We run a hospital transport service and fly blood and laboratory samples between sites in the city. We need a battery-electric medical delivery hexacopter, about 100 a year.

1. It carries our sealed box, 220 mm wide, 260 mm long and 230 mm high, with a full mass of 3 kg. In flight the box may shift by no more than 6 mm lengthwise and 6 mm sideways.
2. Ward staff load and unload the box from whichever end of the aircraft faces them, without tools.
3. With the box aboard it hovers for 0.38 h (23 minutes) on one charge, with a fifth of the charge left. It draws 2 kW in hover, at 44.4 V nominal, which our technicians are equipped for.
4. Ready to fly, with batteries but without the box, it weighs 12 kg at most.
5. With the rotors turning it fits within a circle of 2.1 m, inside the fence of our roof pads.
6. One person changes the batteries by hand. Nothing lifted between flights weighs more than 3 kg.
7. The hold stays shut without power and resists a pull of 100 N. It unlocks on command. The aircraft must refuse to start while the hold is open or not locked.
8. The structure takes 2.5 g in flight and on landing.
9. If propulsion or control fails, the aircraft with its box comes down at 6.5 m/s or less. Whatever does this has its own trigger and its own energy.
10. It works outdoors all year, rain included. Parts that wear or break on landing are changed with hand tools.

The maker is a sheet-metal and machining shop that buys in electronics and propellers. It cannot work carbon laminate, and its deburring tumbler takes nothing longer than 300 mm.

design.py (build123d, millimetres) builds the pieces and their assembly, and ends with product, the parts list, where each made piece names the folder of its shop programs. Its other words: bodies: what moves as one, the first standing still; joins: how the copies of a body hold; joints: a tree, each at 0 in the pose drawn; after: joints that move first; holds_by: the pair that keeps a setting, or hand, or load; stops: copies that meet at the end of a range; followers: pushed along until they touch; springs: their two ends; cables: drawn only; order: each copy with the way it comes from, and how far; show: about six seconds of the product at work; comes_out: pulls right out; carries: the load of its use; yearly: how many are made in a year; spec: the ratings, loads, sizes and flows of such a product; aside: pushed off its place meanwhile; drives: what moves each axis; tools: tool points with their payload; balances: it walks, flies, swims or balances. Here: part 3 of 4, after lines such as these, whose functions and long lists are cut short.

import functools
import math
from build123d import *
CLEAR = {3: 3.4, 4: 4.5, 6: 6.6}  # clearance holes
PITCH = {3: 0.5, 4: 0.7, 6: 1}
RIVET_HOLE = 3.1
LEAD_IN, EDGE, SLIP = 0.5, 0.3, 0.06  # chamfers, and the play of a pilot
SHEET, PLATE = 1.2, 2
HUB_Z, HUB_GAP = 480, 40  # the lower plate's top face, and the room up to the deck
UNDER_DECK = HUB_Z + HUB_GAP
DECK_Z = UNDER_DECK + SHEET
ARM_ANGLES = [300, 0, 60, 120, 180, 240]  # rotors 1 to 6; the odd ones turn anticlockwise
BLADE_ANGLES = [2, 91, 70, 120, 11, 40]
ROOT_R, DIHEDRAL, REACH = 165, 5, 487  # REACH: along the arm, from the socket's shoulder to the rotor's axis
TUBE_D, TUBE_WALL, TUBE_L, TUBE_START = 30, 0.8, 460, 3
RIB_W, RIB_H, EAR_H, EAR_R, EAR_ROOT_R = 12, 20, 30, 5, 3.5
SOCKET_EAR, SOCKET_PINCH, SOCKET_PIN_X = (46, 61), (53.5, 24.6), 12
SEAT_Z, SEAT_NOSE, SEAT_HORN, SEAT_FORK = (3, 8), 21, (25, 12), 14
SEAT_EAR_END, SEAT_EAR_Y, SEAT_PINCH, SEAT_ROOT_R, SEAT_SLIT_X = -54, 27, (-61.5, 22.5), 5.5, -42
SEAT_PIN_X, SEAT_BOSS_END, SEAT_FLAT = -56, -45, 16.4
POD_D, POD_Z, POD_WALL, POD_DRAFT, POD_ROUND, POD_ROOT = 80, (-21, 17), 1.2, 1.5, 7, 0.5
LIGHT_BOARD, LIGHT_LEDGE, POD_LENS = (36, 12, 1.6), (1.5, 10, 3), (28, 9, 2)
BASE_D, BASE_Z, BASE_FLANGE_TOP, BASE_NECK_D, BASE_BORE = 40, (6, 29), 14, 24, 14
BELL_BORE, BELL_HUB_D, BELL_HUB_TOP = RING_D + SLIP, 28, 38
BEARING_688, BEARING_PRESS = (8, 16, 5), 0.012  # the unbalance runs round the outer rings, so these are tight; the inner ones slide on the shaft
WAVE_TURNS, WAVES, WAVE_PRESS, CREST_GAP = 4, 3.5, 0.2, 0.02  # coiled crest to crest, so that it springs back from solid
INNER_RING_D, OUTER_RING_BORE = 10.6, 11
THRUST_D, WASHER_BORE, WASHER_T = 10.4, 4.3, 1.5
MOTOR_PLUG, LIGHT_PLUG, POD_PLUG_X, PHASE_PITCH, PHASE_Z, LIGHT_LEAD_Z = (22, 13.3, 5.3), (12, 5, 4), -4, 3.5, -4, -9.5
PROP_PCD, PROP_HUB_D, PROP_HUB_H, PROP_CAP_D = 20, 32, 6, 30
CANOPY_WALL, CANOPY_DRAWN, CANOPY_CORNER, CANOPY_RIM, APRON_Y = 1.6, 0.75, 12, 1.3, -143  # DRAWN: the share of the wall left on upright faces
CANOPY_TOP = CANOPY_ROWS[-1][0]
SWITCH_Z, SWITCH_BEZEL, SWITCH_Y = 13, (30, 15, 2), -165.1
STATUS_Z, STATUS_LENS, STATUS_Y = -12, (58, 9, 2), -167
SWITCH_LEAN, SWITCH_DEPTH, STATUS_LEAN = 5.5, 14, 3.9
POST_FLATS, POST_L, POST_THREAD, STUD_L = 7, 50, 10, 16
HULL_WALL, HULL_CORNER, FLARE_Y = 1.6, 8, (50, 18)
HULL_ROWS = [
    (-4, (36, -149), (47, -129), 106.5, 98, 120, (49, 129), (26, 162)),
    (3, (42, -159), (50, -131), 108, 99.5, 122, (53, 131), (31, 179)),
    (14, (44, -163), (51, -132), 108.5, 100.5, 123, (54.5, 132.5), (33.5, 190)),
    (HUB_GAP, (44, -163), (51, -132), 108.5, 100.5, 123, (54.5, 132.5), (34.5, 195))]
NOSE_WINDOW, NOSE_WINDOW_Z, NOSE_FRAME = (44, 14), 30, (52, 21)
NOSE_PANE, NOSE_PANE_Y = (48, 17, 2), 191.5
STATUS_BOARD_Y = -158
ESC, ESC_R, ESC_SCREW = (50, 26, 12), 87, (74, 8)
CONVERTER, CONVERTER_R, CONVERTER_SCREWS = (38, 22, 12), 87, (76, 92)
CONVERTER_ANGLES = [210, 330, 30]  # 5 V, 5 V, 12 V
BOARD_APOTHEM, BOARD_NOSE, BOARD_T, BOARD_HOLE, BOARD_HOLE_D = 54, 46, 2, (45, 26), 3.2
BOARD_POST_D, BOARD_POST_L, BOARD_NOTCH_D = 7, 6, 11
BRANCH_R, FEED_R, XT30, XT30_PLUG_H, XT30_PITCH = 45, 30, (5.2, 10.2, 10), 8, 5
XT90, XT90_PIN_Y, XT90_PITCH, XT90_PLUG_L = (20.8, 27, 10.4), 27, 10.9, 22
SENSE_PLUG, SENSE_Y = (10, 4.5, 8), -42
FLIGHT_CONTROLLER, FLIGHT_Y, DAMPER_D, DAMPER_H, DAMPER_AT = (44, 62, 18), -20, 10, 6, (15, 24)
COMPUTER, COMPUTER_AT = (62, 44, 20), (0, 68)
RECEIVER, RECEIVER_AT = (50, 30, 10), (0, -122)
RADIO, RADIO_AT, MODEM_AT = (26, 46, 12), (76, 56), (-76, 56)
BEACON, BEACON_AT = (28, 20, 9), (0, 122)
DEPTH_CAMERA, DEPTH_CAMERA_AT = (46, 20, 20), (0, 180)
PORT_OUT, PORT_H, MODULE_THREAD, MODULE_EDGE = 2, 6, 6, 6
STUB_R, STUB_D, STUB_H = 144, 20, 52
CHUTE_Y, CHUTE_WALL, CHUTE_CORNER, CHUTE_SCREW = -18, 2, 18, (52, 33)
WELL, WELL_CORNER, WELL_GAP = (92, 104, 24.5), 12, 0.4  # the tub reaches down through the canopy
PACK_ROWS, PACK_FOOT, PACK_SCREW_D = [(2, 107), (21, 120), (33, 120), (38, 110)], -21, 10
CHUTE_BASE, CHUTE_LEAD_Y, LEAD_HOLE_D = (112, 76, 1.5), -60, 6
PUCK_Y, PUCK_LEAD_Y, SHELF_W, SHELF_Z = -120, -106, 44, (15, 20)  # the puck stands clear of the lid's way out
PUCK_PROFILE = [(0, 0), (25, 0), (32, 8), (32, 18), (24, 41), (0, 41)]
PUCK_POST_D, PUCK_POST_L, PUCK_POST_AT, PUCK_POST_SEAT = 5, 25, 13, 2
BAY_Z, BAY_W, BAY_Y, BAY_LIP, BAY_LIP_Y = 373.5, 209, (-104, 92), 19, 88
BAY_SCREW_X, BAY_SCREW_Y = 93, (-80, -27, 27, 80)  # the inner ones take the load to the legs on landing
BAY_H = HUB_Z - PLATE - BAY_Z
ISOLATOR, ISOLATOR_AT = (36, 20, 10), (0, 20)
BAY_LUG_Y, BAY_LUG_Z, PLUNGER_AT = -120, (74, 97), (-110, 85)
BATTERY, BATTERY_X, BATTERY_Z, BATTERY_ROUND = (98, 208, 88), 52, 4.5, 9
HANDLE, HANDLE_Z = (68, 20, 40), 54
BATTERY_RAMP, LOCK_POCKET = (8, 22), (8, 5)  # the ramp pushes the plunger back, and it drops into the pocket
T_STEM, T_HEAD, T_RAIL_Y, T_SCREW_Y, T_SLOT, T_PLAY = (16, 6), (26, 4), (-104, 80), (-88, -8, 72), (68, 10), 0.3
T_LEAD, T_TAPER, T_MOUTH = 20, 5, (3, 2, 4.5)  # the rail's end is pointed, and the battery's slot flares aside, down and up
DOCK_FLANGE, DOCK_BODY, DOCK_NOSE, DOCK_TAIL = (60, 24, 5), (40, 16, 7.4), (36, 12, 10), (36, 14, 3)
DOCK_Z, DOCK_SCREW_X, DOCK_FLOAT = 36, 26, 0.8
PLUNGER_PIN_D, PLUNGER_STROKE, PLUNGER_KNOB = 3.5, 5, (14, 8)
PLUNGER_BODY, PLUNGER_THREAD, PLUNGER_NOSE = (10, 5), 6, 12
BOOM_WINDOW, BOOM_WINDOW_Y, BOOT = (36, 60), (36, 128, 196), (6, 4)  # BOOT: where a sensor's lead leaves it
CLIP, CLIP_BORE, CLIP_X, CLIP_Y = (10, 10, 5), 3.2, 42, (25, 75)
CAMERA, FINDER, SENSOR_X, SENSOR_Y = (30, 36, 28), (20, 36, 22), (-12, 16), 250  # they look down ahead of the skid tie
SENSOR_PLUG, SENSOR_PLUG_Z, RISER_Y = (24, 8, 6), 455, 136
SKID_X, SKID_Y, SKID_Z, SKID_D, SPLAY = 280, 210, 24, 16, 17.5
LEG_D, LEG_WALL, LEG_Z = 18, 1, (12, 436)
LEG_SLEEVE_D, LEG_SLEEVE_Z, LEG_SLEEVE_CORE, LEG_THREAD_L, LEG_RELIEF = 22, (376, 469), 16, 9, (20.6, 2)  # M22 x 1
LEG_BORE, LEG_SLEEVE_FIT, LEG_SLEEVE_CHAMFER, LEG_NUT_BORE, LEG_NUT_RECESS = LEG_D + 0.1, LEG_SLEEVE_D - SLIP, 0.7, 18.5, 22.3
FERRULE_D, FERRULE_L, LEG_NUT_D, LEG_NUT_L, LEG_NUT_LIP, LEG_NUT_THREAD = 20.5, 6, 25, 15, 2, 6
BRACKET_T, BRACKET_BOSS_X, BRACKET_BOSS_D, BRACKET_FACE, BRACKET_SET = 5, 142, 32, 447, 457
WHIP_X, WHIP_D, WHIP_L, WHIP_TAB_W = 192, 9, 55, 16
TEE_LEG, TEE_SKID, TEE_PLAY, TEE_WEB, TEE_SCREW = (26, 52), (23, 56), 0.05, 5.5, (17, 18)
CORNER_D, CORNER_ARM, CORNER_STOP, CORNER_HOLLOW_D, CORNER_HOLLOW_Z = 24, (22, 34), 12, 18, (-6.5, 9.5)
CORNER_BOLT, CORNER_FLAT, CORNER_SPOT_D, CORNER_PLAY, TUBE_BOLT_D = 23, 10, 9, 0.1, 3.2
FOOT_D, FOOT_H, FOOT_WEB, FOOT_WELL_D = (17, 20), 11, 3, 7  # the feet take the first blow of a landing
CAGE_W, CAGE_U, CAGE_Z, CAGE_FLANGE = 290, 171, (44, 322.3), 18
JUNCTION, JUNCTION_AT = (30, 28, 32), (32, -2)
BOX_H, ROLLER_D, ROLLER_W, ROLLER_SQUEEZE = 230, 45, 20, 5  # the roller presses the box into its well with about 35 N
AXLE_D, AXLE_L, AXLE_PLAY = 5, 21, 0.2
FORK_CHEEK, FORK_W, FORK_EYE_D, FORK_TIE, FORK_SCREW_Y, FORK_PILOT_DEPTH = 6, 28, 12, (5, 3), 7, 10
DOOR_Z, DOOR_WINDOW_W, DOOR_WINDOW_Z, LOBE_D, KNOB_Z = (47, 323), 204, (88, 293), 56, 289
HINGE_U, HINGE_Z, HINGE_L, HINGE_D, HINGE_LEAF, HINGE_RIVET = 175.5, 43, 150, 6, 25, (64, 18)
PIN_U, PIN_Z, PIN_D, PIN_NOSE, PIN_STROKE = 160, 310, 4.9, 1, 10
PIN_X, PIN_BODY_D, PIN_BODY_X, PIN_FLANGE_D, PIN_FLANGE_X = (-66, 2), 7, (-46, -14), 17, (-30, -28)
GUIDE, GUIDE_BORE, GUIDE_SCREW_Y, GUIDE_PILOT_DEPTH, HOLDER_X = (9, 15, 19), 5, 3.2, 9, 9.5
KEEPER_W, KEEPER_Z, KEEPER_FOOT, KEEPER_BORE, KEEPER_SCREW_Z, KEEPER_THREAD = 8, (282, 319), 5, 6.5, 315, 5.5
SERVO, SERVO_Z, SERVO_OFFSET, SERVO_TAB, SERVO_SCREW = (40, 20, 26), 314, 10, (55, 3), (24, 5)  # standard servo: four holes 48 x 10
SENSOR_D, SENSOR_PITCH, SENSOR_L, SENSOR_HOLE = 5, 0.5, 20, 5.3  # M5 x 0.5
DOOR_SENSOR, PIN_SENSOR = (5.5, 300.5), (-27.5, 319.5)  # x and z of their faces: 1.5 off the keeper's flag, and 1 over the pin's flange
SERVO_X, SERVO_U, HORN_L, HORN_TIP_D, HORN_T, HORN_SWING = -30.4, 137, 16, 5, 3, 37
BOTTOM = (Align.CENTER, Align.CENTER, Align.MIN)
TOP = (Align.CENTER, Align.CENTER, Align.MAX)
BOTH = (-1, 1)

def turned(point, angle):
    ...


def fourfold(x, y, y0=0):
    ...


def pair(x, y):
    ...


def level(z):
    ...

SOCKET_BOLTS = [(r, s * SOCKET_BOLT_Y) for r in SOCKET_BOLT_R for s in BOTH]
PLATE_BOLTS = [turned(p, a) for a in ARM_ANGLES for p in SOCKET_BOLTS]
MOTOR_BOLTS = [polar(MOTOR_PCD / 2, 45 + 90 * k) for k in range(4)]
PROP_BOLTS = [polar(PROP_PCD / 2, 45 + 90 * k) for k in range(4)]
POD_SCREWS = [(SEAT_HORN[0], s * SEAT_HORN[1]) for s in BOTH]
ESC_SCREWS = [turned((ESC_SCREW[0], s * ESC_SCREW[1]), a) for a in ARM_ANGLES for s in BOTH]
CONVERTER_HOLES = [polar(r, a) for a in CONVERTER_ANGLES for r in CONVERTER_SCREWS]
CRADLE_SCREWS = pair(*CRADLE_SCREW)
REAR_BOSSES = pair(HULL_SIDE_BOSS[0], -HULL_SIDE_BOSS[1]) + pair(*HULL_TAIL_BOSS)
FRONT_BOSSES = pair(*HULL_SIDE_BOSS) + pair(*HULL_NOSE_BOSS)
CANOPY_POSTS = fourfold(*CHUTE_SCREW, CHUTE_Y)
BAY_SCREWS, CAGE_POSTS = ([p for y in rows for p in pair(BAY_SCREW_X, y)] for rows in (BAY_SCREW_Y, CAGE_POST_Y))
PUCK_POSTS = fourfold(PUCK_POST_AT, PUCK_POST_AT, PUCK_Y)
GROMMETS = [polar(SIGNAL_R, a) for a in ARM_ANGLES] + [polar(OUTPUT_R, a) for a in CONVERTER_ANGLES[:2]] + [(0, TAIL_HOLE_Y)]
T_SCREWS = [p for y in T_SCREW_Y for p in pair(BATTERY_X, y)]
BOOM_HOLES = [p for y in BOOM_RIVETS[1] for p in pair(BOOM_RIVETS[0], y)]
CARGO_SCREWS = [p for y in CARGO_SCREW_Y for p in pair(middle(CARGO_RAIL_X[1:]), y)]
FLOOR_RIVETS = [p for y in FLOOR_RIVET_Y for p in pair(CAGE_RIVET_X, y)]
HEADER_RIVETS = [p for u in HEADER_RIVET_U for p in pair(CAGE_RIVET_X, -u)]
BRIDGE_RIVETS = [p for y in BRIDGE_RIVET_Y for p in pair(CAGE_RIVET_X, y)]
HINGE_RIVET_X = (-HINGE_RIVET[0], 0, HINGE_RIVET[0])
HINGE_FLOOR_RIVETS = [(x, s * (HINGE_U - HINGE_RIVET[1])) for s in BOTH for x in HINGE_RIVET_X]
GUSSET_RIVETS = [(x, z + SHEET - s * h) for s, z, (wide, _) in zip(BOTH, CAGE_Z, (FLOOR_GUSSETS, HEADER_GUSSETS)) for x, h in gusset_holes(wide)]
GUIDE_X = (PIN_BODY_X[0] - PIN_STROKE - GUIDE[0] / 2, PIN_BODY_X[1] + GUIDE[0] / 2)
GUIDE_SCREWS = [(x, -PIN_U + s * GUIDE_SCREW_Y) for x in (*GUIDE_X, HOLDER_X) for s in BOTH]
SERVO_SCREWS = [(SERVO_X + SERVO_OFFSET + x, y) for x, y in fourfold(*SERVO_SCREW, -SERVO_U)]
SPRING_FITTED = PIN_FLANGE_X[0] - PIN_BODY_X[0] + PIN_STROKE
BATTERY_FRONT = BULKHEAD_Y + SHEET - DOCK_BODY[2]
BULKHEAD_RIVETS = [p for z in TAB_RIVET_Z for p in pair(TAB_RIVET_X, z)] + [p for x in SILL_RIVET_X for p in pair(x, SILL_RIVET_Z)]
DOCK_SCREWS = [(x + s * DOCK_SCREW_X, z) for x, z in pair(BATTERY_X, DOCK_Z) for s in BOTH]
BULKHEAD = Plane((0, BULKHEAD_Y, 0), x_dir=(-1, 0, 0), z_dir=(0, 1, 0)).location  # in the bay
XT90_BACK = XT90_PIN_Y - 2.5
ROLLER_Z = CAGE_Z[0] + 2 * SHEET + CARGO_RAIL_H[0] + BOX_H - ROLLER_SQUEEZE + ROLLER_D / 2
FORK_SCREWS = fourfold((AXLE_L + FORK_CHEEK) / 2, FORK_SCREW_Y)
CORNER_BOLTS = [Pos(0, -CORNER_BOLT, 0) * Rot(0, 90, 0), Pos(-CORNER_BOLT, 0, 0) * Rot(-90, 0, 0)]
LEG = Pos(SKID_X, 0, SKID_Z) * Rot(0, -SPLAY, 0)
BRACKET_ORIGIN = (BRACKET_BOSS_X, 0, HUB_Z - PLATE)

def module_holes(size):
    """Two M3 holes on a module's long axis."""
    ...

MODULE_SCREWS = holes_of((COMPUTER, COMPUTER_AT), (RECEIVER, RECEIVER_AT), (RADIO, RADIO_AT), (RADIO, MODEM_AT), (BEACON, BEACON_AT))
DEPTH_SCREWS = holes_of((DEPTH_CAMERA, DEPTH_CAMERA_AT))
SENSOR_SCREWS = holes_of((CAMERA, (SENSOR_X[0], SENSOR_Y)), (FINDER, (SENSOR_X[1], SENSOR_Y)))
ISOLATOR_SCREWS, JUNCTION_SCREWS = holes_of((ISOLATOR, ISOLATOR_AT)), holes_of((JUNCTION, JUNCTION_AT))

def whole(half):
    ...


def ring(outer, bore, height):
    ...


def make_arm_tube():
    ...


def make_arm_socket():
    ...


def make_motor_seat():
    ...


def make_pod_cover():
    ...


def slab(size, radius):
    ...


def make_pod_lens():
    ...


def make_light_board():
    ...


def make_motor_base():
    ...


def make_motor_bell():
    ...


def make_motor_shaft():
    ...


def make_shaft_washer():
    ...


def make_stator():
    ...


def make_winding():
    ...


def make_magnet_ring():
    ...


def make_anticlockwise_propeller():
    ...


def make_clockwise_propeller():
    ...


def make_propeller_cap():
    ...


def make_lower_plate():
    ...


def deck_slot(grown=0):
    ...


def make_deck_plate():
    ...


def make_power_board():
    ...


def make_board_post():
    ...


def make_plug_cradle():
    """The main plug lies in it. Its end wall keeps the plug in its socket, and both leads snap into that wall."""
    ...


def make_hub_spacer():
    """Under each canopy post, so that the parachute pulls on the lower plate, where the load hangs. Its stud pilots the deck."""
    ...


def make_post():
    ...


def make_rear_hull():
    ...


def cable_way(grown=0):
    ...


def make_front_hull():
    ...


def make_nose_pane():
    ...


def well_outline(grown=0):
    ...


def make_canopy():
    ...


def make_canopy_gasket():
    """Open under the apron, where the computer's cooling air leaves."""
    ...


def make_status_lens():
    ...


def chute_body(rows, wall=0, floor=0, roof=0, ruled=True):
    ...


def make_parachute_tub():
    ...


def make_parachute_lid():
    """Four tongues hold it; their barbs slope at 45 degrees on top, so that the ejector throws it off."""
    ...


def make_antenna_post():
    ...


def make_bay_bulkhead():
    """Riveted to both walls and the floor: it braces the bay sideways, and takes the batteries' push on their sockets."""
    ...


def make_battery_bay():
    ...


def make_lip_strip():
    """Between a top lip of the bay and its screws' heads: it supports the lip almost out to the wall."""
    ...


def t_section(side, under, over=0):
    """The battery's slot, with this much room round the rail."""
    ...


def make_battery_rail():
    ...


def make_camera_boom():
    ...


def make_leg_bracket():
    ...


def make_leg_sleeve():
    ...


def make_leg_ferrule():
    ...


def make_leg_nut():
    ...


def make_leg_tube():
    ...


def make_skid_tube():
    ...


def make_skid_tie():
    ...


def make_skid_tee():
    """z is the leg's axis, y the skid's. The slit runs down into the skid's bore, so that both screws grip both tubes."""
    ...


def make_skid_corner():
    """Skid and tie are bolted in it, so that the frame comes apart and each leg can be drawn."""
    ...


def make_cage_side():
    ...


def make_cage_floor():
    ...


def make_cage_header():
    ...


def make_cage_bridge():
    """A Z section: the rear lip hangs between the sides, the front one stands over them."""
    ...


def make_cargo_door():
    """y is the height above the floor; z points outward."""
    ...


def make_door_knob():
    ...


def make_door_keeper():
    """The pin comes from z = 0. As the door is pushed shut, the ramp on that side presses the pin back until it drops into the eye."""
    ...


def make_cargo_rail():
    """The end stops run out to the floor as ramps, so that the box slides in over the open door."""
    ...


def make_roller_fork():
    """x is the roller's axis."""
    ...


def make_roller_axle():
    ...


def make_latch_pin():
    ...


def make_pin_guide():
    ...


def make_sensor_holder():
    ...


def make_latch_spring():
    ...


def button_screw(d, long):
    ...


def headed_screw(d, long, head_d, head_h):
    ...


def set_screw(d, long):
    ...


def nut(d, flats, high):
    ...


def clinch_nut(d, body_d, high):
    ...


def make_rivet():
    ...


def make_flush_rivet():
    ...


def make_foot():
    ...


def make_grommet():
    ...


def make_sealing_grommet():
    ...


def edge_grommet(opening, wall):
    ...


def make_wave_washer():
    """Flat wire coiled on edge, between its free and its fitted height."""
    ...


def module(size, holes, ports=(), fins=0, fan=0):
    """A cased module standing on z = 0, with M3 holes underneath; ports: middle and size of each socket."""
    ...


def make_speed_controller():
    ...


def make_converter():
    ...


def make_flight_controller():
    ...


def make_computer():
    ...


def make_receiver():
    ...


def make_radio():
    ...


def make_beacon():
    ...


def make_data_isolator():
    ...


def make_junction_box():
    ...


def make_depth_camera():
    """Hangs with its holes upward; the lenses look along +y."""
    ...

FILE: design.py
def down_sensor(size, lenses, lens_d):
    with BuildPart() as sensor:
        add(module(size, module_holes(size)))
        Cylinder(BOOT[0] / 2, BOOT[1], align=TOP)
        with Locations(*((0, y, size[2]) for y in lenses)):
            Cylinder(lens_d / 2, 4, align=BOTTOM)
            with Locations((0, 0, 4)):
                Hole(lens_d / 2 - 2, 1)
    return sensor.part


def make_landing_camera():
    return down_sensor(CAMERA, [0], 18)


def make_range_finder():
    return down_sensor(FINDER, [-8, 8], 13)


def make_damper():
    with BuildPart() as damper:
        Cylinder(DAMPER_D / 2, DAMPER_H, align=BOTTOM)
    return damper.part


def power_socket(size, depth):
    """A keyed socket: two corners are cut off."""
    with BuildPart() as socket:
        with BuildSketch() as outline:
            Rectangle(*size[:2])
            chamfer(outline.vertices().group_by(Axis.Y)[-1], 1)
        extrude(amount=size[2])
        extrude(level(size[2]) * plug_nose(size), amount=-depth, mode=Mode.SUBTRACT)
    return socket.part


def plug_nose(size, grip=0):
    with BuildSketch() as nose:
        Rectangle(size[0] - 1.6 + grip, size[1] - 1.6 + grip)
        chamfer(nose.vertices().group_by(Axis.Y)[-1], 0.8)
    return nose.sketch


def power_plug(size, depth, body):
    with BuildPart() as plug:
        Box(*size[:2], body, align=BOTTOM)
        extrude(plug_nose(size, grip=0.04), amount=-depth)
    return plug.part


def inline_plug(size):
    """Plug and socket, mated; the leads run along x."""
    with BuildPart() as plugs:
        Box(*size)
        fillet(plugs.edges().filter_by(Axis.X), size[2] / 3)
    return plugs.part


def make_cable_clip():
    with BuildPart() as clip:
        Box(*CLIP[:2], 1, align=TOP)
        Box(CLIP[0] / 2, CLIP[1] / 2, CLIP[2], align=TOP)
        with Locations(Plane.XZ * Pos(0, -CLIP[2] / 2)):
            Hole(CLIP_BORE / 2, CLIP[1])
    return clip.part


def make_sense_plug():
    return slab(SENSE_PLUG, 0.5)


def antenna(diameter, high, collar, stud):
    with BuildPart() as piece:
        Cylinder(diameter / 2, high, align=BOTTOM)
        fillet(piece.edges().sort_by(Axis.Z)[-1], diameter / 8)
        Cylinder(collar / 2, high / 6, align=BOTTOM)
        Cylinder(3, stud, align=TOP)  # M6 stud, with the lead through it
    return piece.part


def make_puck_antenna():
    with BuildPart() as puck:
        with BuildSketch(Plane.XZ) as section:
            Polygon(*PUCK_PROFILE, align=None)
            fillet([v for v in section.vertices() if v.X > 0], 4)
        revolve(axis=Axis.Z)
        with Locations(*fourfold(PUCK_POST_AT, PUCK_POST_AT)):
            Hole(1.5, MODULE_THREAD + 3)
    return puck.part


def make_parachute_pack():
    """The ejector lies in the tub's well, under the folded cloth. The riser is anchored to the frame that the four screws hold."""
    with BuildPart() as pack:
        add(chute_body(PACK_ROWS))
        with BuildSketch(level(CHUTE_WALL)):
            for x, y in CANOPY_POSTS:
                SlotCenterPoint((x + math.copysign(PACK_SCREW_D, x), y), (x, y), PACK_SCREW_D)
        extrude(amount=PACK_ROWS[-1][0], mode=Mode.SUBTRACT)
        add(Pos(0, CHUTE_Y, CHUTE_WALL) * slab(CHUTE_BASE, 4))
        extrude(level(PACK_FOOT) * well_outline(-CANOPY_WALL - WELL_GAP), amount=CHUTE_WALL - PACK_FOOT)
        with Locations(*CANOPY_POSTS):
            Hole(CLEAR[4] / 2)
    return pack.part


def make_arming_switch():
    with BuildPart() as switch:
        with BuildSketch():
            SlotOverall(*SWITCH_BEZEL[:2])
        extrude(amount=SWITCH_BEZEL[2])
        chamfer(switch.edges().group_by(Axis.Z)[-1], 0.8)
        with BuildSketch():
            SlotOverall(SWITCH_BEZEL[0] - 4.6, SWITCH_BEZEL[1] - 5)
        extrude(amount=-SWITCH_DEPTH)
        extrude(level(SWITCH_BEZEL[2]) * switch_key(), amount=1)
    return switch.part


def switch_key():
    with BuildSketch() as key:
        SlotOverall(SWITCH_BEZEL[0] - 8, SWITCH_BEZEL[1] - 7)
    return key.sketch

def make_battery():
    """z = 0 is the bay's underside, y = 0 the face that meets the socket."""
    wide, long, high = BATTERY
    with BuildPart() as battery:
        with Locations((0, 0, BATTERY_Z)):
            Box(*BATTERY, align=(Align.CENTER, Align.MAX, Align.MIN))
        fillet(battery.edges().filter_by(Axis.Y).group_by(Axis.Z)[0], BATTERY_ROUND)
        fillet(battery.edges().filter_by(Axis.Y).group_by(Axis.Z)[-1], 3)
        chamfer(battery.edges().group_by(Axis.Y)[0], 2.5)
        with BuildSketch():
            Polygon(*whole([(wide / 2, -long), (wide / 2, -BATTERY_RAMP[1]), (wide / 2 - BATTERY_RAMP[0], 0)]), align=None)
        extrude(amount=BAY_H, mode=Mode.INTERSECT)
        with BuildSketch(Plane.XZ.offset(long)):
            with Locations((0, HANDLE_Z)):
                RectangleRounded(HANDLE[0], HANDLE[2], 5)
        extrude(amount=HANDLE[1], taper=6)
        with Locations((0, -long - HANDLE[1] / 2, HANDLE_Z - HANDLE[2] / 2)):
            Box(HANDLE[0] - 14, HANDLE[1] - 7, HANDLE[2], mode=Mode.SUBTRACT)  # finger grip
        with Locations((0, -long - HANDLE[1], HANDLE_Z + 8)):
            with GridLocations(9, 1, 4, 1):
                Box(6, 2, 6, mode=Mode.SUBTRACT)  # charge gauge
        extrude(Plane.XZ * t_section(T_PLAY, T_PLAY), amount=BATTERY_FRONT - T_RAIL_Y[0] + 4, mode=Mode.SUBTRACT)
        loft([Plane.XZ * t_section(*T_MOUTH), Plane.XZ.offset(T_LEAD) * t_section(T_PLAY, T_PLAY)], ruled=True, mode=Mode.SUBTRACT)
        with Locations((0, 0, DOCK_Z)):
            Box(DOCK_NOSE[0] + 2 * DOCK_FLOAT, 2 * DOCK_NOSE[2] + 1, DOCK_NOSE[1] + 2 * DOCK_FLOAT, mode=Mode.SUBTRACT)
        with BuildSketch(*(Plane.YZ.offset(s * wide / 2) for s in BOTH)):
            with Locations((PLUNGER_AT[0] - BATTERY_FRONT, PLUNGER_AT[1])):
                SlotOverall(*LOCK_POCKET, rotation=90)
        extrude(amount=PLUNGER_STROKE, both=True, mode=Mode.SUBTRACT)
    return battery.part


def make_battery_socket():
    """It goes through the bulkhead from the front, with its leads on; z = 0 is the bulkhead's face."""
    with BuildPart() as socket:
        Box(*DOCK_FLANGE, align=BOTTOM)
        Box(*DOCK_BODY, align=TOP)
        with Locations((0, 0, DOCK_FLANGE[2])):
            Box(*DOCK_TAIL, align=BOTTOM)
        with Locations((0, 0, -DOCK_BODY[2])):
            Box(*DOCK_NOSE, align=TOP)
        chamfer(socket.edges().group_by(Axis.Z)[0], 2)
        with Locations(*pair(DOCK_SCREW_X, 0)):
            Hole(CLEAR[3] / 2)
    return socket.part


def make_plunger_body():
    with BuildPart() as body:
        with BuildSketch():
            RegularPolygon(PLUNGER_BODY[0] / 2, 6, major_radius=False)
        extrude(amount=PLUNGER_BODY[1])
        Cylinder(3, PLUNGER_THREAD, align=TOP)
        Hole(PLUNGER_PIN_D / 2 + 0.03)
    return body.part


def make_plunger_knob():
    with BuildPart() as knob:
        with Locations((0, 0, PLUNGER_BODY[1])):
            Cylinder(PLUNGER_KNOB[0] / 2, PLUNGER_KNOB[1], align=BOTTOM)
            fillet(knob.edges().sort_by(Axis.Z)[-1], 3)
            Cylinder(PLUNGER_PIN_D / 2, PLUNGER_BODY[1] + PLUNGER_NOSE, align=TOP)
        chamfer(knob.edges().sort_by(Axis.Z)[0], LEAD_IN)
    return knob.part


def hinge_leaf(door):
    """x is the hinge's axis; the cage lies toward +y. The door's leaf has the middle knuckle."""
    r, knuckle = HINGE_D / 2, HINGE_L / 3
    under, outside = CAGE_Z[0] - HINGE_Z, HINGE_U - CAGE_U - 2 * SHEET
    with BuildPart() as leaf:
        with BuildSketch(Plane.YZ):
            Circle(r)
            with Locations((outside, 0) if door else (0, under)):
                Rectangle(*((SHEET, HINGE_LEAF) if door else (HINGE_LEAF, SHEET)), align=Align.MIN)
        extrude(amount=HINGE_L / 2, both=True)
        with Locations(*(Pos(x, 0, 0) * Rot(0, 90, 0) for x in ((-knuckle, knuckle) if door else (0,)))):
            Cylinder(r + 0.9, knuckle + 0.2, mode=Mode.SUBTRACT)
        with Locations(Rot(0, 90, 0)):
            if door:
                Hole(r / 2 + 0.03)
            else:
                Cylinder(r / 2, HINGE_L)
        with Locations(*(Pos(x, 0, HINGE_RIVET[1]) * Rot(90, 0, 0) if door else Pos(x, HINGE_RIVET[1], 0) for x in HINGE_RIVET_X)):
            Hole(RIVET_HOLE / 2, HINGE_D)
    return leaf.part


def make_servo_case():
    """The output is on the z axis, underneath."""
    with BuildPart() as case:
        with Locations((SERVO_OFFSET, 0, SERVO_Z)):
            Box(*SERVO, align=BOTTOM)
        fillet(case.edges().filter_by(Axis.Z), 1.5)
        with Locations((SERVO_OFFSET, 0, CAGE_Z[1])):
            Box(SERVO_TAB[0], SERVO[1] - 2, SERVO_TAB[1], align=TOP)
            with Locations(*fourfold(*SERVO_SCREW)):
                Hole(CLEAR[3] / 2, SERVO_TAB[1])
        with Locations((0, 0, SERVO_Z)):
            Hole(3.03, 6)
    return case.part


def make_servo_horn():
    with BuildPart() as horn:
        with BuildSketch(level(PIN_Z)):
            Circle(5)
            Rectangle(HORN_L, 3.4, align=(Align.MIN, Align.CENTER))
            with Locations((HORN_L, 0)):
                Circle(HORN_TIP_D / 2)
        extrude(amount=HORN_T / 2, both=True)
        with Locations((0, 0, PIN_Z)):
            Cylinder(3, SERVO_Z + 6 - PIN_Z, align=BOTTOM)
    return horn.part


def make_latch_sensor():
    with BuildPart() as sensor:
        Cylinder(SENSOR_D / 2, SENSOR_L, align=BOTTOM)
    return sensor.part


# ---------------------------------------------------------------- places
FLIP = Rot(180, 0, 0)
ALONG_X, AGAINST_X, ALONG_Y, AGAINST_Y = Rot(0, 90, 0), Rot(0, -90, 0), Rot(-90, 0, 0), Rot(90, 0, 0)  # where a piece's z then points
TURNS = [Rot(0, 0, 0), Rot(0, 0, 180)]
SPOKES = [Rot(0, 0, a) for a in ARM_ANGLES]
ARM = Pos(ROOT_R, 0, HUB_Z + HUB_GAP / 2) * Rot(0, -DIHEDRAL, 0)
POD = ARM * Pos(REACH, 0, 0)
ARMS, PODS = [s * ARM for s in SPOKES], [s * POD for s in SPOKES]
ROTORS = [pod * Rot(0, 0, blade - arm) for pod, blade, arm in zip(PODS, BLADE_ANGLES, ARM_ANGLES)]
BEARING_Z = (BASE_Z[0], BASE_Z[1] - BEARING_688[2])
PROP_TOP = BELL_HUB_TOP + PROP_HUB_H
UNDER_HUB, BOARD_Z = HUB_Z - PLATE, HUB_Z + BOARD_POST_L
BOARD_TOP = BOARD_Z + BOARD_T
BRANCHES = [Rot(0, 0, a) * Pos(BRANCH_R, 0, BOARD_TOP) for a in ARM_ANGLES] + [Rot(0, 0, a) * Pos(FEED_R, 0, BOARD_TOP) for a in CONVERTER_ANGLES]
XT90_FACE = (XT90[0], XT90[2], XT90[1])
MAIN_SOCKET = Pos(0, XT90_BACK, BOARD_TOP + XT90[2] / 2) * ALONG_Y
CHUTE_Z = DECK_Z + CANOPY_TOP
PUCK_FOOT = CHUTE_Z + SHELF_Z[1] - PUCK_POST_SEAT
PUCK_Z = PUCK_FOOT + PUCK_POST_L
SWITCH = Pos(0, SWITCH_Y, DECK_Z + SWITCH_Z) * Rot(90 - SWITCH_LEAN, 0, 0)
STATUS = Pos(0, STATUS_Y, DECK_Z + STATUS_Z) * Rot(-90 - STATUS_LEAN, 0, 0)
LEGS = [t * LEG for t in TURNS]
CORNERS = [Pos(x, y, SKID_Z) * Rot(0, 0, a) for x, y, a in ((SKID_X, SKID_Y, 0), (SKID_X, -SKID_Y, 270), (-SKID_X, SKID_Y, 90), (-SKID_X, -SKID_Y, 180))]
PLUNGERS = [Pos(s * BAY_W / 2, PLUNGER_AT[0], BAY_Z + PLUNGER_AT[1]) * Rot(0, 90 * s, 0) for s in BOTH]
BAY_FRONT = Pos(0, 0, BAY_Z) * BULKHEAD
ROLLER = Pos(0, 0, ROLLER_Z) * ALONG_X
CAGE_SIDES = [t * Pos(-CAGE_W / 2, 0, 0) * Plane.YZ.location for t in TURNS]
DOORS = [t * Pos(0, -CAGE_U, 0) * AGAINST_Y for t in TURNS]
FLOOR_Z, CAGE_TOP = CAGE_Z[0] + SHEET, CAGE_Z[1] + SHEET
PINS = [t * Pos(0, -PIN_U, PIN_Z) * Plane.YZ.location for t in TURNS]
HOLDERS = [t * Pos(0, -PIN_U, DOOR_SENSOR[1]) * Plane.YZ.location for t in TURNS]
PIN_SENSORS = [t * Pos(PIN_SENSOR[0], -PIN_U, 0) for t in TURNS]
SERVOS = [t * Pos(SERVO_X, -SERVO_U, 0) for t in TURNS]
HINGES = [t * Pos(0, -HINGE_U, HINGE_Z) for t in TURNS]
SIDE_BOLTS = [turned(p, a) for a in (0, 180) for p in SOCKET_BOLTS]
OTHER_BOLTS = [turned(p, a) for a in ARM_ANGLES if a % 180 for p in SOCKET_BOLTS]


def down(holes, z):
    """Places of screws that go down from height z."""
    return [Pos(x, y, z) for x, y in holes]


def up(holes, z):
    return [Pos(x, y, z) * FLIP for x, y in holes]


def each(frames, places):
    return [frame * place for frame in frames for place in places]


def spot(frame, x=0, y=0, z=0):
    return [round(v, 3) for v in (frame * Pos(x, y, z)).position]


def way(frame, x=0, y=0, z=0):
    return [round(v, 6) for v in (frame * Pos(x, y, z)).position - frame.position]


if __name__ == "__main__":
    m3 = {n: button_screw(3, n) for n in (6, 8, 10, 12, 25, 35)}
    m4 = {n: button_screw(4, n) for n in (8, 10, 12, 14)}
    cap_m3, cap_m4, tapping = headed_screw(3, 16, 5.5, 3), headed_screw(4, 20, 7, 4), headed_screw(2.9, 9.5, 5.5, 2.4)
    board_screw, pinch_m3, nut_m3, nut_m4 = headed_screw(3, 16, 5.5, 3), headed_screw(3, 20, 5.5, 3), nut(3, 5.5, 4), nut(4, 7, 5)
    inner_ring, outer_ring = ring(INNER_RING_D, *BEARING_688[::2]), ring(BEARING_688[1], OUTER_RING_BORE, BEARING_688[2])
    socket, arm_tube, seat, cover, lens, light = make_arm_socket(), make_arm_tube(), make_motor_seat(), make_pod_cover(), make_pod_lens(), make_light_board()
    base, stator, winding, bell, magnets, shaft = make_motor_base(), make_stator(), make_winding(), make_motor_bell(), make_magnet_ring(), make_motor_shaft()
    washer, cap, ccw, cw = make_shaft_washer(), make_propeller_cap(), make_anticlockwise_propeller(), make_clockwise_propeller()
    esc, converter, board_post, post, damper, grommet, rivet = make_speed_controller(), make_converter(), make_board_post(), make_post(), make_damper(), make_grommet(), make_rivet()
    xt30_socket, xt30_plug, radio = power_socket(XT30, 6), power_plug(XT30, 6, XT30_PLUG_H), make_radio()
    stub, whip, antenna_post = antenna(STUB_D, STUB_H, STUB_D + 4, 7), antenna(WHIP_D, WHIP_L, WHIP_D + 2, BRACKET_T), make_antenna_post()
    battery, battery_rail, dock, plunger, plunger_knob = make_battery(), make_battery_rail(), make_battery_socket(), make_plunger_body(), make_plunger_knob()
    lip_strip = make_lip_strip()
    bracket, sleeve, ferrule, leg_nut, leg, tee = make_leg_bracket(), make_leg_sleeve(), make_leg_ferrule(), make_leg_nut(), make_leg_tube(), make_skid_tee()
    skid, tie, corner, foot = make_skid_tube(), make_skid_tie(), make_skid_corner(), make_foot()
    side, header, cargo_rail, door, knob, keeper = make_cage_side(), make_cage_header(), make_cargo_rail(), make_cargo_door(), make_door_knob(), make_door_keeper()
    pin, spring, guide, holder, sensor = make_latch_pin(), make_latch_spring(), make_pin_guide(), make_sensor_holder(), make_latch_sensor()
    servo, horn, cage_leaf, door_leaf, flush_rivet = make_servo_case(), make_servo_horn(), hinge_leaf(False), hinge_leaf(True), make_flush_rivet()
    clinch_m4, clinch_m6, thin_nut, lock_nut, grub = clinch_nut(4, 7.9, 2), clinch_nut(6, 11, 4), nut(6, 10, 3), nut(SENSOR_D, 8, 2.5), set_screw(4, 5)
    motor_plug, light_plug, hub_spacer, stud = inline_plug(MOTOR_PLUG), inline_plug(LIGHT_PLUG), make_hub_spacer(), set_screw(4, STUD_L)
    sealing_grommet, clip, wave_washer, clinch_m3, sensor_plug = make_sealing_grommet(), make_cable_clip(), make_wave_washer(), clinch_nut(3, 6.3, 1.5), inline_plug(SENSOR_PLUG)
    assembly = Compound(children=[
        Pos(0, 0, UNDER_HUB) * make_lower_plate(),  # Lower plate-1
        Pos(0, 0, UNDER_DECK) * make_deck_plate(),  # Deck plate-1
        *[p * clinch_m4 for p in down(BAY_SCREWS, HUB_Z)],  # Bay nut
        *[p * socket for p in ARMS],  # Arm socket
        *[p * m4[10] for p in up(OTHER_BOLTS, UNDER_HUB)],  # Lower screw
        *[p * m4[8] for p in down(PLATE_BOLTS, DECK_Z)],  # Deck screw
        *[p * Pos(TUBE_START, 0, 0) * arm_tube for p in ARMS],  # Arm tube
        *[p * Pos(SOCKET_PIN_X, 0, RIB_H) * m4[8] for p in ARMS],  # Root locating screw
        *[p * Pos(SOCKET_PINCH[0], -RIB_W / 2, SOCKET_PINCH[1]) * AGAINST_Y * cap_m4 for p in ARMS],  # Root pinch screw
        *[p * Pos(SOCKET_PINCH[0], RIB_W / 2, SOCKET_PINCH[1]) * ALONG_Y * nut_m4 for p in ARMS],  # Root pinch nut
        *[p * seat for p in PODS],  # Motor seat
        *[p * Pos(SEAT_PIN_X, 0, RIB_H) * m3[8] for p in PODS],  # Seat locating screw
        *[p * Pos(*SEAT_PINCH, -RIB_W / 2) * FLIP * pinch_m3 for p in PODS],  # Seat pinch screw
        *[p * Pos(*SEAT_PINCH, RIB_W / 2) * nut_m3 for p in PODS],  # Seat pinch nut
        *[p * cover for p in PODS],  # Pod cover
        *[p * m3[6] for p in each(PODS, up(POD_SCREWS, SEAT_Z[0] - POD_WALL))],  # Pod screw
        *[p * Pos(0, 0, POD_Z[0]) * lens for p in PODS],  # Pod lens
        *[p * Pos(0, 0, POD_Z[0] + POD_WALL + LIGHT_LEDGE[2] + LIGHT_BOARD[2]) * FLIP * light for p in PODS],  # Light board
        Pos(0, STATUS_BOARD_Y + LIGHT_BOARD[2], DECK_Z + STATUS_Z) * AGAINST_Y * light,  # Light board-7
        *[p * Pos(POD_PLUG_X, 0, PHASE_Z) * motor_plug for p in PODS],  # Motor plug
        *[p * Pos(POD_PLUG_X, 0, LIGHT_LEAD_Z) * light_plug for p in PODS],  # Light plug
        *[p * base for p in PODS],  # Motor base
        *[p * m4[10] for p in each(PODS, up(MOTOR_BOLTS, SEAT_Z[0]))],  # Motor screw
        *[p * stator for p in PODS],  # Stator
        *[p * winding for p in PODS],  # Winding
        *[p * Pos(0, 0, z) * outer_ring for p in PODS for z in BEARING_Z],  # Bearing outer ring
        *[p * Pos(0, 0, z) * inner_ring for p in ROTORS for z in BEARING_Z],  # Bearing inner ring
        *[p * bell for p in ROTORS],  # Motor bell
        *[p * magnets for p in ROTORS],  # Magnet ring
        *[p * shaft for p in ROTORS],  # Motor shaft
        *[p * Pos(0, 0, BASE_Z[1] - WAVE_PRESS) * wave_washer for p in ROTORS],  # Wave washer
        *[p * Pos(0, 0, BASE_Z[0] - WASHER_T) * washer for p in ROTORS],  # Shaft washer
        *[p * Pos(0, 0, BASE_Z[0] - WASHER_T) * FLIP * m4[8] for p in ROTORS],  # Shaft screw
        *[p * Pos(0, 0, BELL_HUB_TOP) * ccw for p in ROTORS[::2]],  # Anticlockwise propeller
        *[p * Pos(0, 0, BELL_HUB_TOP) * cw for p in ROTORS[1::2]],  # Clockwise propeller
        *[p * Pos(0, 0, PROP_TOP) * cap for p in ROTORS],  # Propeller cap
        *[p * m3[12] for p in each(ROTORS, down(PROP_BOLTS, PROP_TOP + PLATE))],  # Propeller screw
        *[p * Pos(ESC_R, 0, HUB_Z) * esc for p in SPOKES],  # Speed controller
        *[Rot(0, 0, a) * Pos(CONVERTER_R, 0, HUB_Z) * converter for a in CONVERTER_ANGLES[:2]],  # Avionics converter
        Rot(0, 0, CONVERTER_ANGLES[2]) * Pos(CONVERTER_R, 0, HUB_Z) * converter,  # Radio converter-1
        *[p * m3[8] for p in up(ESC_SCREWS + CONVERTER_HOLES, UNDER_HUB)],  # Controller screw
        *[p * board_post for p in down(fourfold(*BOARD_HOLE), HUB_Z)],  # Board post
        Pos(0, 0, BOARD_Z) * make_power_board(),  # Power board-1
        *[p * board_screw for p in down(fourfold(*BOARD_HOLE), BOARD_TOP)],  # Board screw
        *[p * nut_m3 for p in up(fourfold(*BOARD_HOLE), UNDER_HUB)],  # Board nut
        *[p * xt30_socket for p in BRANCHES],  # Branch socket
        *[p * Pos(0, 0, XT30[2]) * xt30_plug for p in BRANCHES],  # Branch plug
        MAIN_SOCKET * power_socket(XT90_FACE, 10),  # Main socket-1
        MAIN_SOCKET * Pos(0, 0, XT90[1]) * power_plug(XT90_FACE, 10, XT90_PLUG_L),  # Main plug-1
        Pos(0, 0, HUB_Z) * make_plug_cradle(),  # Plug cradle-1
        *[p * tapping for p in up(CRADLE_SCREWS, UNDER_HUB)],  # Cradle screw
        Pos(0, SENSE_Y, BOARD_TOP) * make_sense_plug(),  # Sense connector-1
        *[p * damper for p in down(fourfold(*DAMPER_AT, FLIGHT_Y), DECK_Z)],  # Damper
        Pos(0, FLIGHT_Y, DECK_Z + DAMPER_H) * make_flight_controller(),  # Flight controller-1
        Pos(*COMPUTER_AT, DECK_Z) * make_computer(),  # Computer-1
        Pos(*RECEIVER_AT, DECK_Z) * make_receiver(),  # Satellite receiver-1
        Pos(*RADIO_AT, DECK_Z) * radio,  # Telemetry radio-1
        Pos(*MODEM_AT, DECK_Z) * radio,  # Modem-1
        Pos(*BEACON_AT, DECK_Z) * make_beacon(),  # Beacon-1
        *[p * m3[6] for p in up(MODULE_SCREWS, UNDER_DECK)],  # Module screw
        Pos(*DEPTH_CAMERA_AT, UNDER_DECK) * Rot(0, 180, 0) * make_depth_camera(),  # Depth camera-1
        *[p * m3[6] for p in down(DEPTH_SCREWS, DECK_Z)],  # Depth camera screw
        *[p * grommet for p in down(GROMMETS, DECK_Z)],  # Grommet
        Pos(0, 0, UNDER_DECK) * edge_grommet(deck_slot, SHEET),  # Slot grommet-1
        *[Pos(0, y, CHUTE_Z + z) * sealing_grommet for y, z in ((PUCK_LEAD_Y, 0), (CHUTE_LEAD_Y, CANOPY_WALL - WELL[2]))],  # Sealing grommet
        *[p * stub for p in down(pair(STUB_R, 0), DECK_Z)],  # Stub antenna
        *[p * thin_nut for p in up(pair(STUB_R, 0), UNDER_DECK)],  # Antenna nut
        *[p * post for p in down(CANOPY_POSTS, DECK_Z) + down(CAGE_POSTS, CAGE_TOP)],  # Post
        *[p * m4[10] for p in down(CAGE_POSTS, BAY_Z + SHEET) + up(CAGE_POSTS, CAGE_Z[1])],  # Post screw
        *[p * hub_spacer for p in down(CANOPY_POSTS, HUB_Z)],  # Hub spacer
        *[p * m4[10] for p in up(CANOPY_POSTS, UNDER_HUB)],  # Spacer screw
        *[p * stud for p in down(CANOPY_POSTS, UNDER_DECK + (SHEET + STUD_L) / 2)],  # Spacer stud
        Pos(0, 0, HUB_Z) * make_rear_hull(),  # Rear hull-1
        Pos(0, 0, HUB_Z) * make_front_hull(),  # Front hull-1
        Pos(0, NOSE_PANE_Y, HUB_Z + NOSE_WINDOW_Z) * ALONG_Y * make_nose_pane(),  # Nose pane-1
        Pos(0, 0, HUB_Z + HULL_ROWS[0][0]) * edge_grommet(cable_way, HULL_WALL),  # Cable grommet-1
        *[p * tapping for p in down(REAR_BOSSES + FRONT_BOSSES, DECK_Z)],  # Hull screw
        Pos(0, 0, DECK_Z) * make_canopy_gasket(),  # Canopy gasket-1
        Pos(0, 0, DECK_Z) * make_canopy(),  # Canopy-1
        SWITCH * make_arming_switch(),  # Arming switch-1
        STATUS * make_status_lens(),  # Status lens-1
        Pos(0, 0, CHUTE_Z) * make_parachute_tub(),  # Parachute tub-1
        *[p * m4[12] for p in down(CANOPY_POSTS, CHUTE_Z + CHUTE_WALL + CHUTE_BASE[2])],  # Canopy screw
        Pos(0, 0, CHUTE_Z) * make_parachute_pack(),  # Parachute pack-1
        Pos(0, 0, CHUTE_Z) * make_parachute_lid(),  # Parachute lid-1
        *[p * antenna_post for p in down(PUCK_POSTS, PUCK_FOOT)],  # Antenna post
        Pos(0, PUCK_Y, PUCK_Z) * make_puck_antenna(),  # Puck antenna-1
        *[p * m3[35] for p in up(PUCK_POSTS, CHUTE_Z + SHELF_Z[0])],  # Puck screw
        Pos(0, 0, BAY_Z) * make_battery_bay(),  # Battery bay-1
        *[p * lip_strip for p in down(pair(BAY_SCREW_X, 0), UNDER_HUB - SHEET - PLATE)],  # Lip strip
        *[p * m4[8] for p in up(BAY_SCREWS, UNDER_HUB - SHEET - PLATE)],  # Bay screw
        *[p * battery_rail for p in down(pair(BATTERY_X, 0), BAY_Z + SHEET)],  # Battery rail
        *[p * tapping for p in up(T_SCREWS, BAY_Z) + up(CARGO_SCREWS, FLOOR_Z)],  # Rail screw
        BAY_FRONT * make_bay_bulkhead(),  # Bay bulkhead-1
        *[BAY_FRONT * p * rivet for p in down(BULKHEAD_RIVETS, SHEET)],  # Bulkhead rivet
        *[BAY_FRONT * p * clinch_m3 for p in up(DOCK_SCREWS, 0)],  # Socket nut
        *[BAY_FRONT * p * dock for p in down(pair(-BATTERY_X, DOCK_Z), SHEET)],  # Battery socket
        *[BAY_FRONT * p * m3[10] for p in down(DOCK_SCREWS, SHEET + DOCK_FLANGE[2])],  # Socket screw
        BAY_FRONT * Pos(*ISOLATOR_AT, SHEET) * make_data_isolator(),  # Data isolator-1
        *[BAY_FRONT * p * m3[6] for p in up(ISOLATOR_SCREWS, 0)],  # Isolator screw
        *[p * clinch_m6 for p in PLUNGERS],  # Plunger nut
        *[p * Pos(0, 0, 4) * plunger for p in PLUNGERS],  # Plunger body
        *[p * Pos(0, 0, 4) * plunger_knob for p in PLUNGERS],  # Plunger knob
        *[p * battery for p in down(pair(BATTERY_X, BATTERY_FRONT), BAY_Z)],  # Battery
        Pos(0, 0, BAY_Z - SHEET) * make_camera_boom(),  # Camera boom-1
        *[p * rivet for p in down(BOOM_HOLES, BAY_Z + SHEET)],  # Boom rivet
        *[Pos(CLIP_X, y, BAY_Z) * clip for y in CLIP_Y],  # Cable clip
        Pos(SENSOR_X[0], SENSOR_Y, BAY_Z - SHEET) * FLIP * make_landing_camera(),  # Landing camera-1
        Pos(SENSOR_X[1], SENSOR_Y, BAY_Z - SHEET) * FLIP * make_range_finder(),  # Range finder-1
        *[p * m3[6] for p in down(SENSOR_SCREWS, BAY_Z)],  # Sensor screw
        *[Pos(x, RISER_Y, SENSOR_PLUG_Z) * ALONG_X * sensor_plug for x in SENSOR_X],  # Sensor plug
        *[t * Pos(BRACKET_ORIGIN) * bracket for t in TURNS],  # Leg bracket
        *[p * m4[14] for p in up(SIDE_BOLTS, UNDER_HUB - BRACKET_T)],  # Bracket screw
        *[t * Pos(WHIP_X, 0, UNDER_HUB - BRACKET_T) * FLIP * whip for t in TURNS],  # Whip antenna
        *[p * Pos(0, 0, LEG_SLEEVE_Z[0]) * sleeve for p in LEGS],  # Leg sleeve
        *[p * Pos(0, LEG_SLEEVE_FIT / 2 + 5, BRACKET_SET) * ALONG_Y * grub for p in LEGS],  # Sleeve set screw
        *[p * Pos(0, 0, LEG_Z[0]) * leg for p in LEGS],  # Leg tube
        *[p * Pos(0, 0, LEG_SLEEVE_Z[0] - FERRULE_L) * ferrule for p in LEGS],  # Leg ferrule
        *[p * Pos(0, 0, LEG_SLEEVE_Z[0] - FERRULE_L - LEG_NUT_LIP) * leg_nut for p in LEGS],  # Leg nut
        *[p * tee for p in LEGS],  # Skid tee
        *[p * Pos(TEE_WEB, y, z) * ALONG_X * cap_m3 for p in LEGS for y, z in pair(*TEE_SCREW)],  # Tee screw
        *[p * Pos(-TEE_WEB, y, z) * AGAINST_X * nut_m3 for p in LEGS for y, z in pair(*TEE_SCREW)],  # Tee nut
        *[t * Pos(SKID_X, CORNER_STOP - SKID_Y, SKID_Z) * ALONG_Y * skid for t in TURNS],  # Skid tube
        *[t * Pos(CORNER_STOP - SKID_X, SKID_Y, SKID_Z) * ALONG_X * Rot(0, 0, 90) * tie for t in TURNS],  # Skid tie
        *[p * corner for p in CORNERS],  # Skid corner
        *[p * Pos(0, 0, CORNER_FLAT) * m3[25] for p in each(CORNERS, CORNER_BOLTS)],  # Corner screw
        *[p * Pos(0, 0, -CORNER_FLAT) * FLIP * nut_m3 for p in each(CORNERS, CORNER_BOLTS)],  # Corner nut
        *[p * Pos(0, 0, FOOT_H - SKID_Z) * foot for p in CORNERS],  # Foot
        *[p * Pos(0, 0, FOOT_H - SKID_Z - FOOT_WEB) * FLIP * tapping for p in CORNERS],  # Foot screw
        *[p * side for p in CAGE_SIDES],  # Cage side

        Pos(0, 0, FLOOR_Z) * make_cage_floor(),  # Cage floor-1
        *[p * rivet for p in down(FLOOR_RIVETS + HINGE_FLOOR_RIVETS, FLOOR_Z + SHEET)],  # Floor rivet
        *[t * Pos(0, 0, FLOOR_Z + SHEET) * cargo_rail for t in TURNS],  # Cargo rail
        *[t * Pos(0, 0, CAGE_Z[1]) * header for t in TURNS],  # Cage header
        Pos(0, 0, CAGE_Z[1]) * make_cage_bridge(),  # Cage bridge-1
        Pos(0, 0, ROLLER_Z) * make_roller_fork(),  # Roller fork-1
        *[p * tapping for p in down(FORK_SCREWS, CAGE_TOP)],  # Fork screw
        ROLLER * Pos(0, 0, -AXLE_L / 2) * make_roller_axle(),  # Roller axle-1
        ROLLER * Pos(0, 0, -ROLLER_W / 2) * ring(ROLLER_D, AXLE_D + AXLE_PLAY, ROLLER_W),  # Pressure roller-1
        ROLLER * Pos(0, 0, AXLE_L / 2 + FORK_CHEEK) * headed_screw(3, 40, 5.5, 3),  # Roller screw-1
        ROLLER * FLIP * Pos(0, 0, AXLE_L / 2 + FORK_CHEEK) * nut_m3,  # Roller nut-1
        Pos(*JUNCTION_AT, CAGE_TOP) * make_junction_box(),  # Junction box-1
        *[p * m3[6] for p in up(JUNCTION_SCREWS, CAGE_Z[1])],  # Junction screw
        *[p * rivet for p in each(TURNS, down(HEADER_RIVETS, CAGE_TOP)) + down(BRIDGE_RIVETS, CAGE_TOP)],  # Top rivet
        *[p * flush_rivet for p in each(DOORS, down(GUSSET_RIVETS, 0))],  # Gusset rivet
        *[p * cage_leaf for p in HINGES],  # Hinge cage leaf
        *[p * door_leaf for p in HINGES],  # Hinge door leaf
        *[p * door for p in DOORS],  # Cargo door
        *[p * Pos(x, HINGE_Z + HINGE_RIVET[1], 2 * SHEET) * rivet for p in DOORS for x in HINGE_RIVET_X],  # Door rivet
        *[p * Pos(0, KNOB_Z, SHEET) * knob for p in DOORS],  # Door knob
        *[t * Pos(-KEEPER_W / 2, -CAGE_U, 0) * Plane.YZ.location * keeper for t in TURNS],  # Door keeper
        *[p * Pos(0, KNOB_Z, -KEEPER_FOOT) * FLIP * m4[12] for p in DOORS],  # Knob screw
        *[p * Pos(0, KEEPER_SCREW_Z, SHEET) * m3[6] for p in DOORS],  # Keeper screw
        *[p * pin for p in PINS],  # Latch pin
        *[p * Pos(0, 0, PIN_FLANGE_X[0] - SPRING_FITTED) * spring for p in PINS],  # Latch spring
        *[p * Pos(0, 0, x) * guide for p in PINS for x in GUIDE_X],  # Pin guide
        *[p * Pos(0, 0, HOLDER_X) * holder for p in HOLDERS],  # Sensor holder
        *[p * Pos(0, 0, DOOR_SENSOR[0]) * sensor for p in HOLDERS],  # Door sensor
        *[p * Pos(0, 0, PIN_SENSOR[1]) * sensor for p in PIN_SENSORS],  # Latch sensor
        *[p * lock_nut for p in each(PIN_SENSORS, [Pos(0, 0, CAGE_TOP), Pos(0, 0, CAGE_Z[1]) * FLIP]) + each(HOLDERS, [Pos(0, 0, HOLDER_X + GUIDE[0] / 2)])],  # Sensor nut
        *[p * tapping for p in each(TURNS, down(GUIDE_SCREWS, CAGE_TOP))],  # Guide screw
        *[p * servo for p in SERVOS],  # Servo case
        *[p * Rot(0, 0, HORN_SWING / 2 - 90) * horn for p in SERVOS],  # Servo horn
        *[p * m3[10] for p in each(TURNS, down(SERVO_SCREWS, CAGE_TOP))],  # Servo screw
        *[p * nut_m3 for p in each(TURNS, up(SERVO_SCREWS, CAGE_Z[1] - SERVO_TAB[1]))],  # Servo nut
    ])


# ---------------------------------------------------------------- product
def made(folder, material, finish, **more):
    return {"folder": folder, "material": material, "finish": finish, **more}


def bought(name, finish, grams, **more):
    return {"bought": name, "finish": finish, "grams": grams, **more}


def standard(name, finish):
    return {"bought": name, "finish": finish}


def fastener(name):
    """Black stainless; a screw that has no lock nut and does not bite in plastics takes medium thread locker."""
    return {**standard(name, "blackened steel"), "material": "stainless steel 304"}


def thread(d, start, end, male=False, pitch=None):
    return {"male": male, "d": d, "pitch": pitch or PITCH[d], "from": list(start), "to": list(end)}


def m3_holes(holes, depth=MODULE_THREAD + 1):
    return [thread(3, (x, y, 0), (x, y, depth)) for x, y in holes]


def named(piece, *numbers):
    return [f"{piece}-{n}" for n in numbers]


def share(piece, n, count):
    """The nth lot of count copies."""
    return named(piece, *range(count * (n - 1) + 1, count * n + 1))


def first(piece, count):
    return share(piece, 1, count)


def put(copies, direction=None, travel=20):
    copies = [copies] if isinstance(copies, str) else copies
    return {"put": copies, "from": list(direction), "travel": travel} if direction else {"put": copies}


def through_window(copies, move, out, travel=25):
    """What is fitted inside the cage comes in through a door's window and rises to its place."""
    return {"put": [copies] if isinstance(copies, str) else copies, "path": [[travel * v for v in move], [0, 0, -DOOR_WINDOW_W / 2], [CAGE_W * v for v in out]]}


def group(name, steps, direction, travel):
    return [{"group": name, "steps": steps}, put("@" + name, direction, travel)]


ABOVE, BELOW = (0, 0, 1), (0, 0, -1)
SIX, TWO = range(1, 7), (1, 2)
AL, AL_STRONG, AL_SHEET, ACETAL = "aluminium 6061-T6", "aluminium 7075-T6", "aluminium 5052-H32", "acetal (POM)"
BLACK, BLACK_PLASTIC = "#17181b anodised", "#1b1c1f plastic"
MOTOR = "frameless outrunner motor 6210, 160 rpm/V, 50 V 25 A"
SERVO_NAME = "low-profile servo 12 V 1.2 N m"
HINGE_NAME = "friction torque hinge 150 long, 0.8 N m"
PLUNGER_NAME = "spring index plunger M6, pin 3.5, stroke 5"


def propeller(n):
    return f"{'Anticlockwise' if n % 2 else 'Clockwise'} propeller-{(n + 1) // 2}"


def arm_steps(n):
    pod = PODS[n - 1]
    top, under, out, inward = way(pod, z=1), way(pod, z=-1), way(pod, x=1), way(pod, x=-1)
    rotor = [put(f"Motor bell-{n}"), put(f"Magnet ring-{n}", under), put(f"Motor shaft-{n}", top, 40), put(f"Wave washer-{n}", under, 35)]
    cover = [put(f"Pod cover-{n}"), put(f"Pod lens-{n}", under, 10), put(f"Light board-{n}", top, 40)]
    steps = [
        put(f"Motor base-{n}"),
        put([f"Bearing outer ring-{2 * n - 1}", f"Bearing inner ring-{2 * n - 1}"], under, 10),
        put([f"Bearing outer ring-{2 * n}", f"Bearing inner ring-{2 * n}"], top, 10),
        put([f"Stator-{n}", f"Winding-{n}"], top),
        *group(f"rotor {n}", rotor, top, 35),
        put(f"Shaft washer-{n}", under, 10), put(f"Shaft screw-{n}", under, 15),
        put(f"Motor seat-{n}", under), put(share("Motor screw", n, 4), under),
        put(f"Arm tube-{n}", inward, 50), put(f"Seat locating screw-{n}", top, 12),
        put(f"Seat pinch screw-{n}", under, 25), put(f"Seat pinch nut-{n}", top, 10),
        put(f"Motor plug-{n}", under), put(f"Light plug-{n}", under),
        *group(f"pod {n}", cover, under, 45), put(share("Pod screw", n, 2), under, 35)]
    return [*group(f"arm {n}", steps, out, 70), put(f"Root locating screw-{n}", top, 12),
            put(f"Root pinch screw-{n}", way(pod, y=-1), 25), put(f"Root pinch nut-{n}", way(pod, y=1), 12)]


def propeller_steps(n):
    top = way(PODS[n - 1], z=1)
    return [put(propeller(n), top), put(f"Propeller cap-{n}", top), put(share("Propeller screw", n, 4), top)]


def latch_steps(n):
    t = TURNS[n - 1]
    right, left = way(t, x=1), way(t, x=-1)
    bolt = [put(f"Latch pin-{n}"), put(f"Latch spring-{n}", left, 45), put(f"Pin guide-{2 * n - 1}", left), put(f"Pin guide-{2 * n}", right, 25)]
    steps = [put(f"Cage header-{n}"), put([f"Servo case-{n}", f"Servo horn-{n}"], BELOW, 25), put(share("Servo screw", n, 4), ABOVE, 15), put(share("Servo nut", n, 4), BELOW, 15),
             *group(f"latch sensor {n}", [put(f"Latch sensor-{n}"), put(f"Sensor nut-{2 * n - 1}", BELOW, 10)], ABOVE, 10), put(f"Sensor nut-{2 * n}", BELOW, 10),
             *group(f"bolt {n}", bolt, BELOW, 35), put(share("Guide screw", n, 6)[:4], ABOVE, 15)]
    return [*group(f"header {n}", steps, ABOVE, 35), put(share("Top rivet", n, 4), ABOVE, 10), put(share("Gusset rivet", n, len(GUSSET_RIVETS)), way(t, y=-1), 10)]


def door_steps(n):
    t = TURNS[n - 1]
    out, inward, right = way(t, y=-1), way(t, y=1), way(t, x=1)
    steps = [put([f"Hinge cage leaf-{n}", f"Hinge door leaf-{n}"]), put(f"Cargo door-{n}", ABOVE, 30), put(share("Door rivet", n, 3), out, 10)]
    return [*group(f"door {n}", steps, out, 35), put(named("Floor rivet", *range(4 + 3 * n, 7 + 3 * n)), BELOW, 10),
            through_window(f"Door keeper-{n}", right, out, PIN_STROKE), put(f"Keeper screw-{n}", out, 12), put(f"Door knob-{n}", out), through_window(f"Knob screw-{n}", inward, out),
            through_window(f"Sensor holder-{n}", BELOW, out), put(share("Guide screw", n, 6)[4:], ABOVE, 15), through_window(f"Door sensor-{n}", right, out),
            through_window(f"Sensor nut-{n + 4}", right, out)]


def leg_steps(n):
    leg, t = LEGS[n - 1], TURNS[n - 1]
    along, back = way(leg, z=-1), way(leg, z=1)
    return [put(f"Leg sleeve-{n}", along, 30), put(f"Sleeve set screw-{n}", way(t, y=1), 12),
            *group(f"leg {n}", [put(f"Leg tube-{n}"), put(f"Leg ferrule-{n}", back, 75)], along, 70), put(f"Leg nut-{n}", along, 380)]


def skid_steps(n):
    leg = LEGS[n - 1]
    return [*group(f"skid {n}", [put(f"Skid tube-{n}"), put(f"Skid tee-{n}", (0, 1, 0), SKID_Y + TEE_SKID[1])], way(leg, z=-1), 50),
            put(share("Tee screw", n, 2), way(leg, x=1)), put(share("Tee nut", n, 2), way(leg, x=-1), 10)]


def tie_steps(n):
    steps = [put(f"Skid tie-{n}"), put(f"Skid corner-{n}", (1, 0, 0), 30), put(f"Skid corner-{n + 2}", (-1, 0, 0), 30),
             put(named("Foot", n, n + 2), BELOW, 5), put(named("Foot screw", n, n + 2), BELOW)]
    return group(f"tie {n}", steps, way(TURNS[n - 1], y=1), 30)


def corner_steps():
    return [step for n, bolt in enumerate(each(CORNERS, CORNER_BOLTS), 1) for step in (put(f"Corner screw-{n}", way(bolt, z=1), 30), put(f"Corner nut-{n}", way(bolt, z=-1), 8))]


POWER_BOARD_STEPS = [put("Power board-1"), put([*first("Branch socket", 9), "Main socket-1", "Sense connector-1"], ABOVE, 15)]
DECK_STEPS = [
    put("Deck plate-1"), put([*first("Grommet", len(GROMMETS)), "Slot grommet-1"], ABOVE, 6), put(first("Damper", 4), ABOVE, 10), put("Flight controller-1", ABOVE),
    put(["Computer-1", "Satellite receiver-1", "Telemetry radio-1", "Modem-1", "Beacon-1", *first("Stub antenna", 2)], ABOVE),
    put([*first("Module screw", 10), *first("Antenna nut", 2)], BELOW, 15),
    put("Depth camera-1", BELOW), put(first("Depth camera screw", 2), ABOVE, 12)]
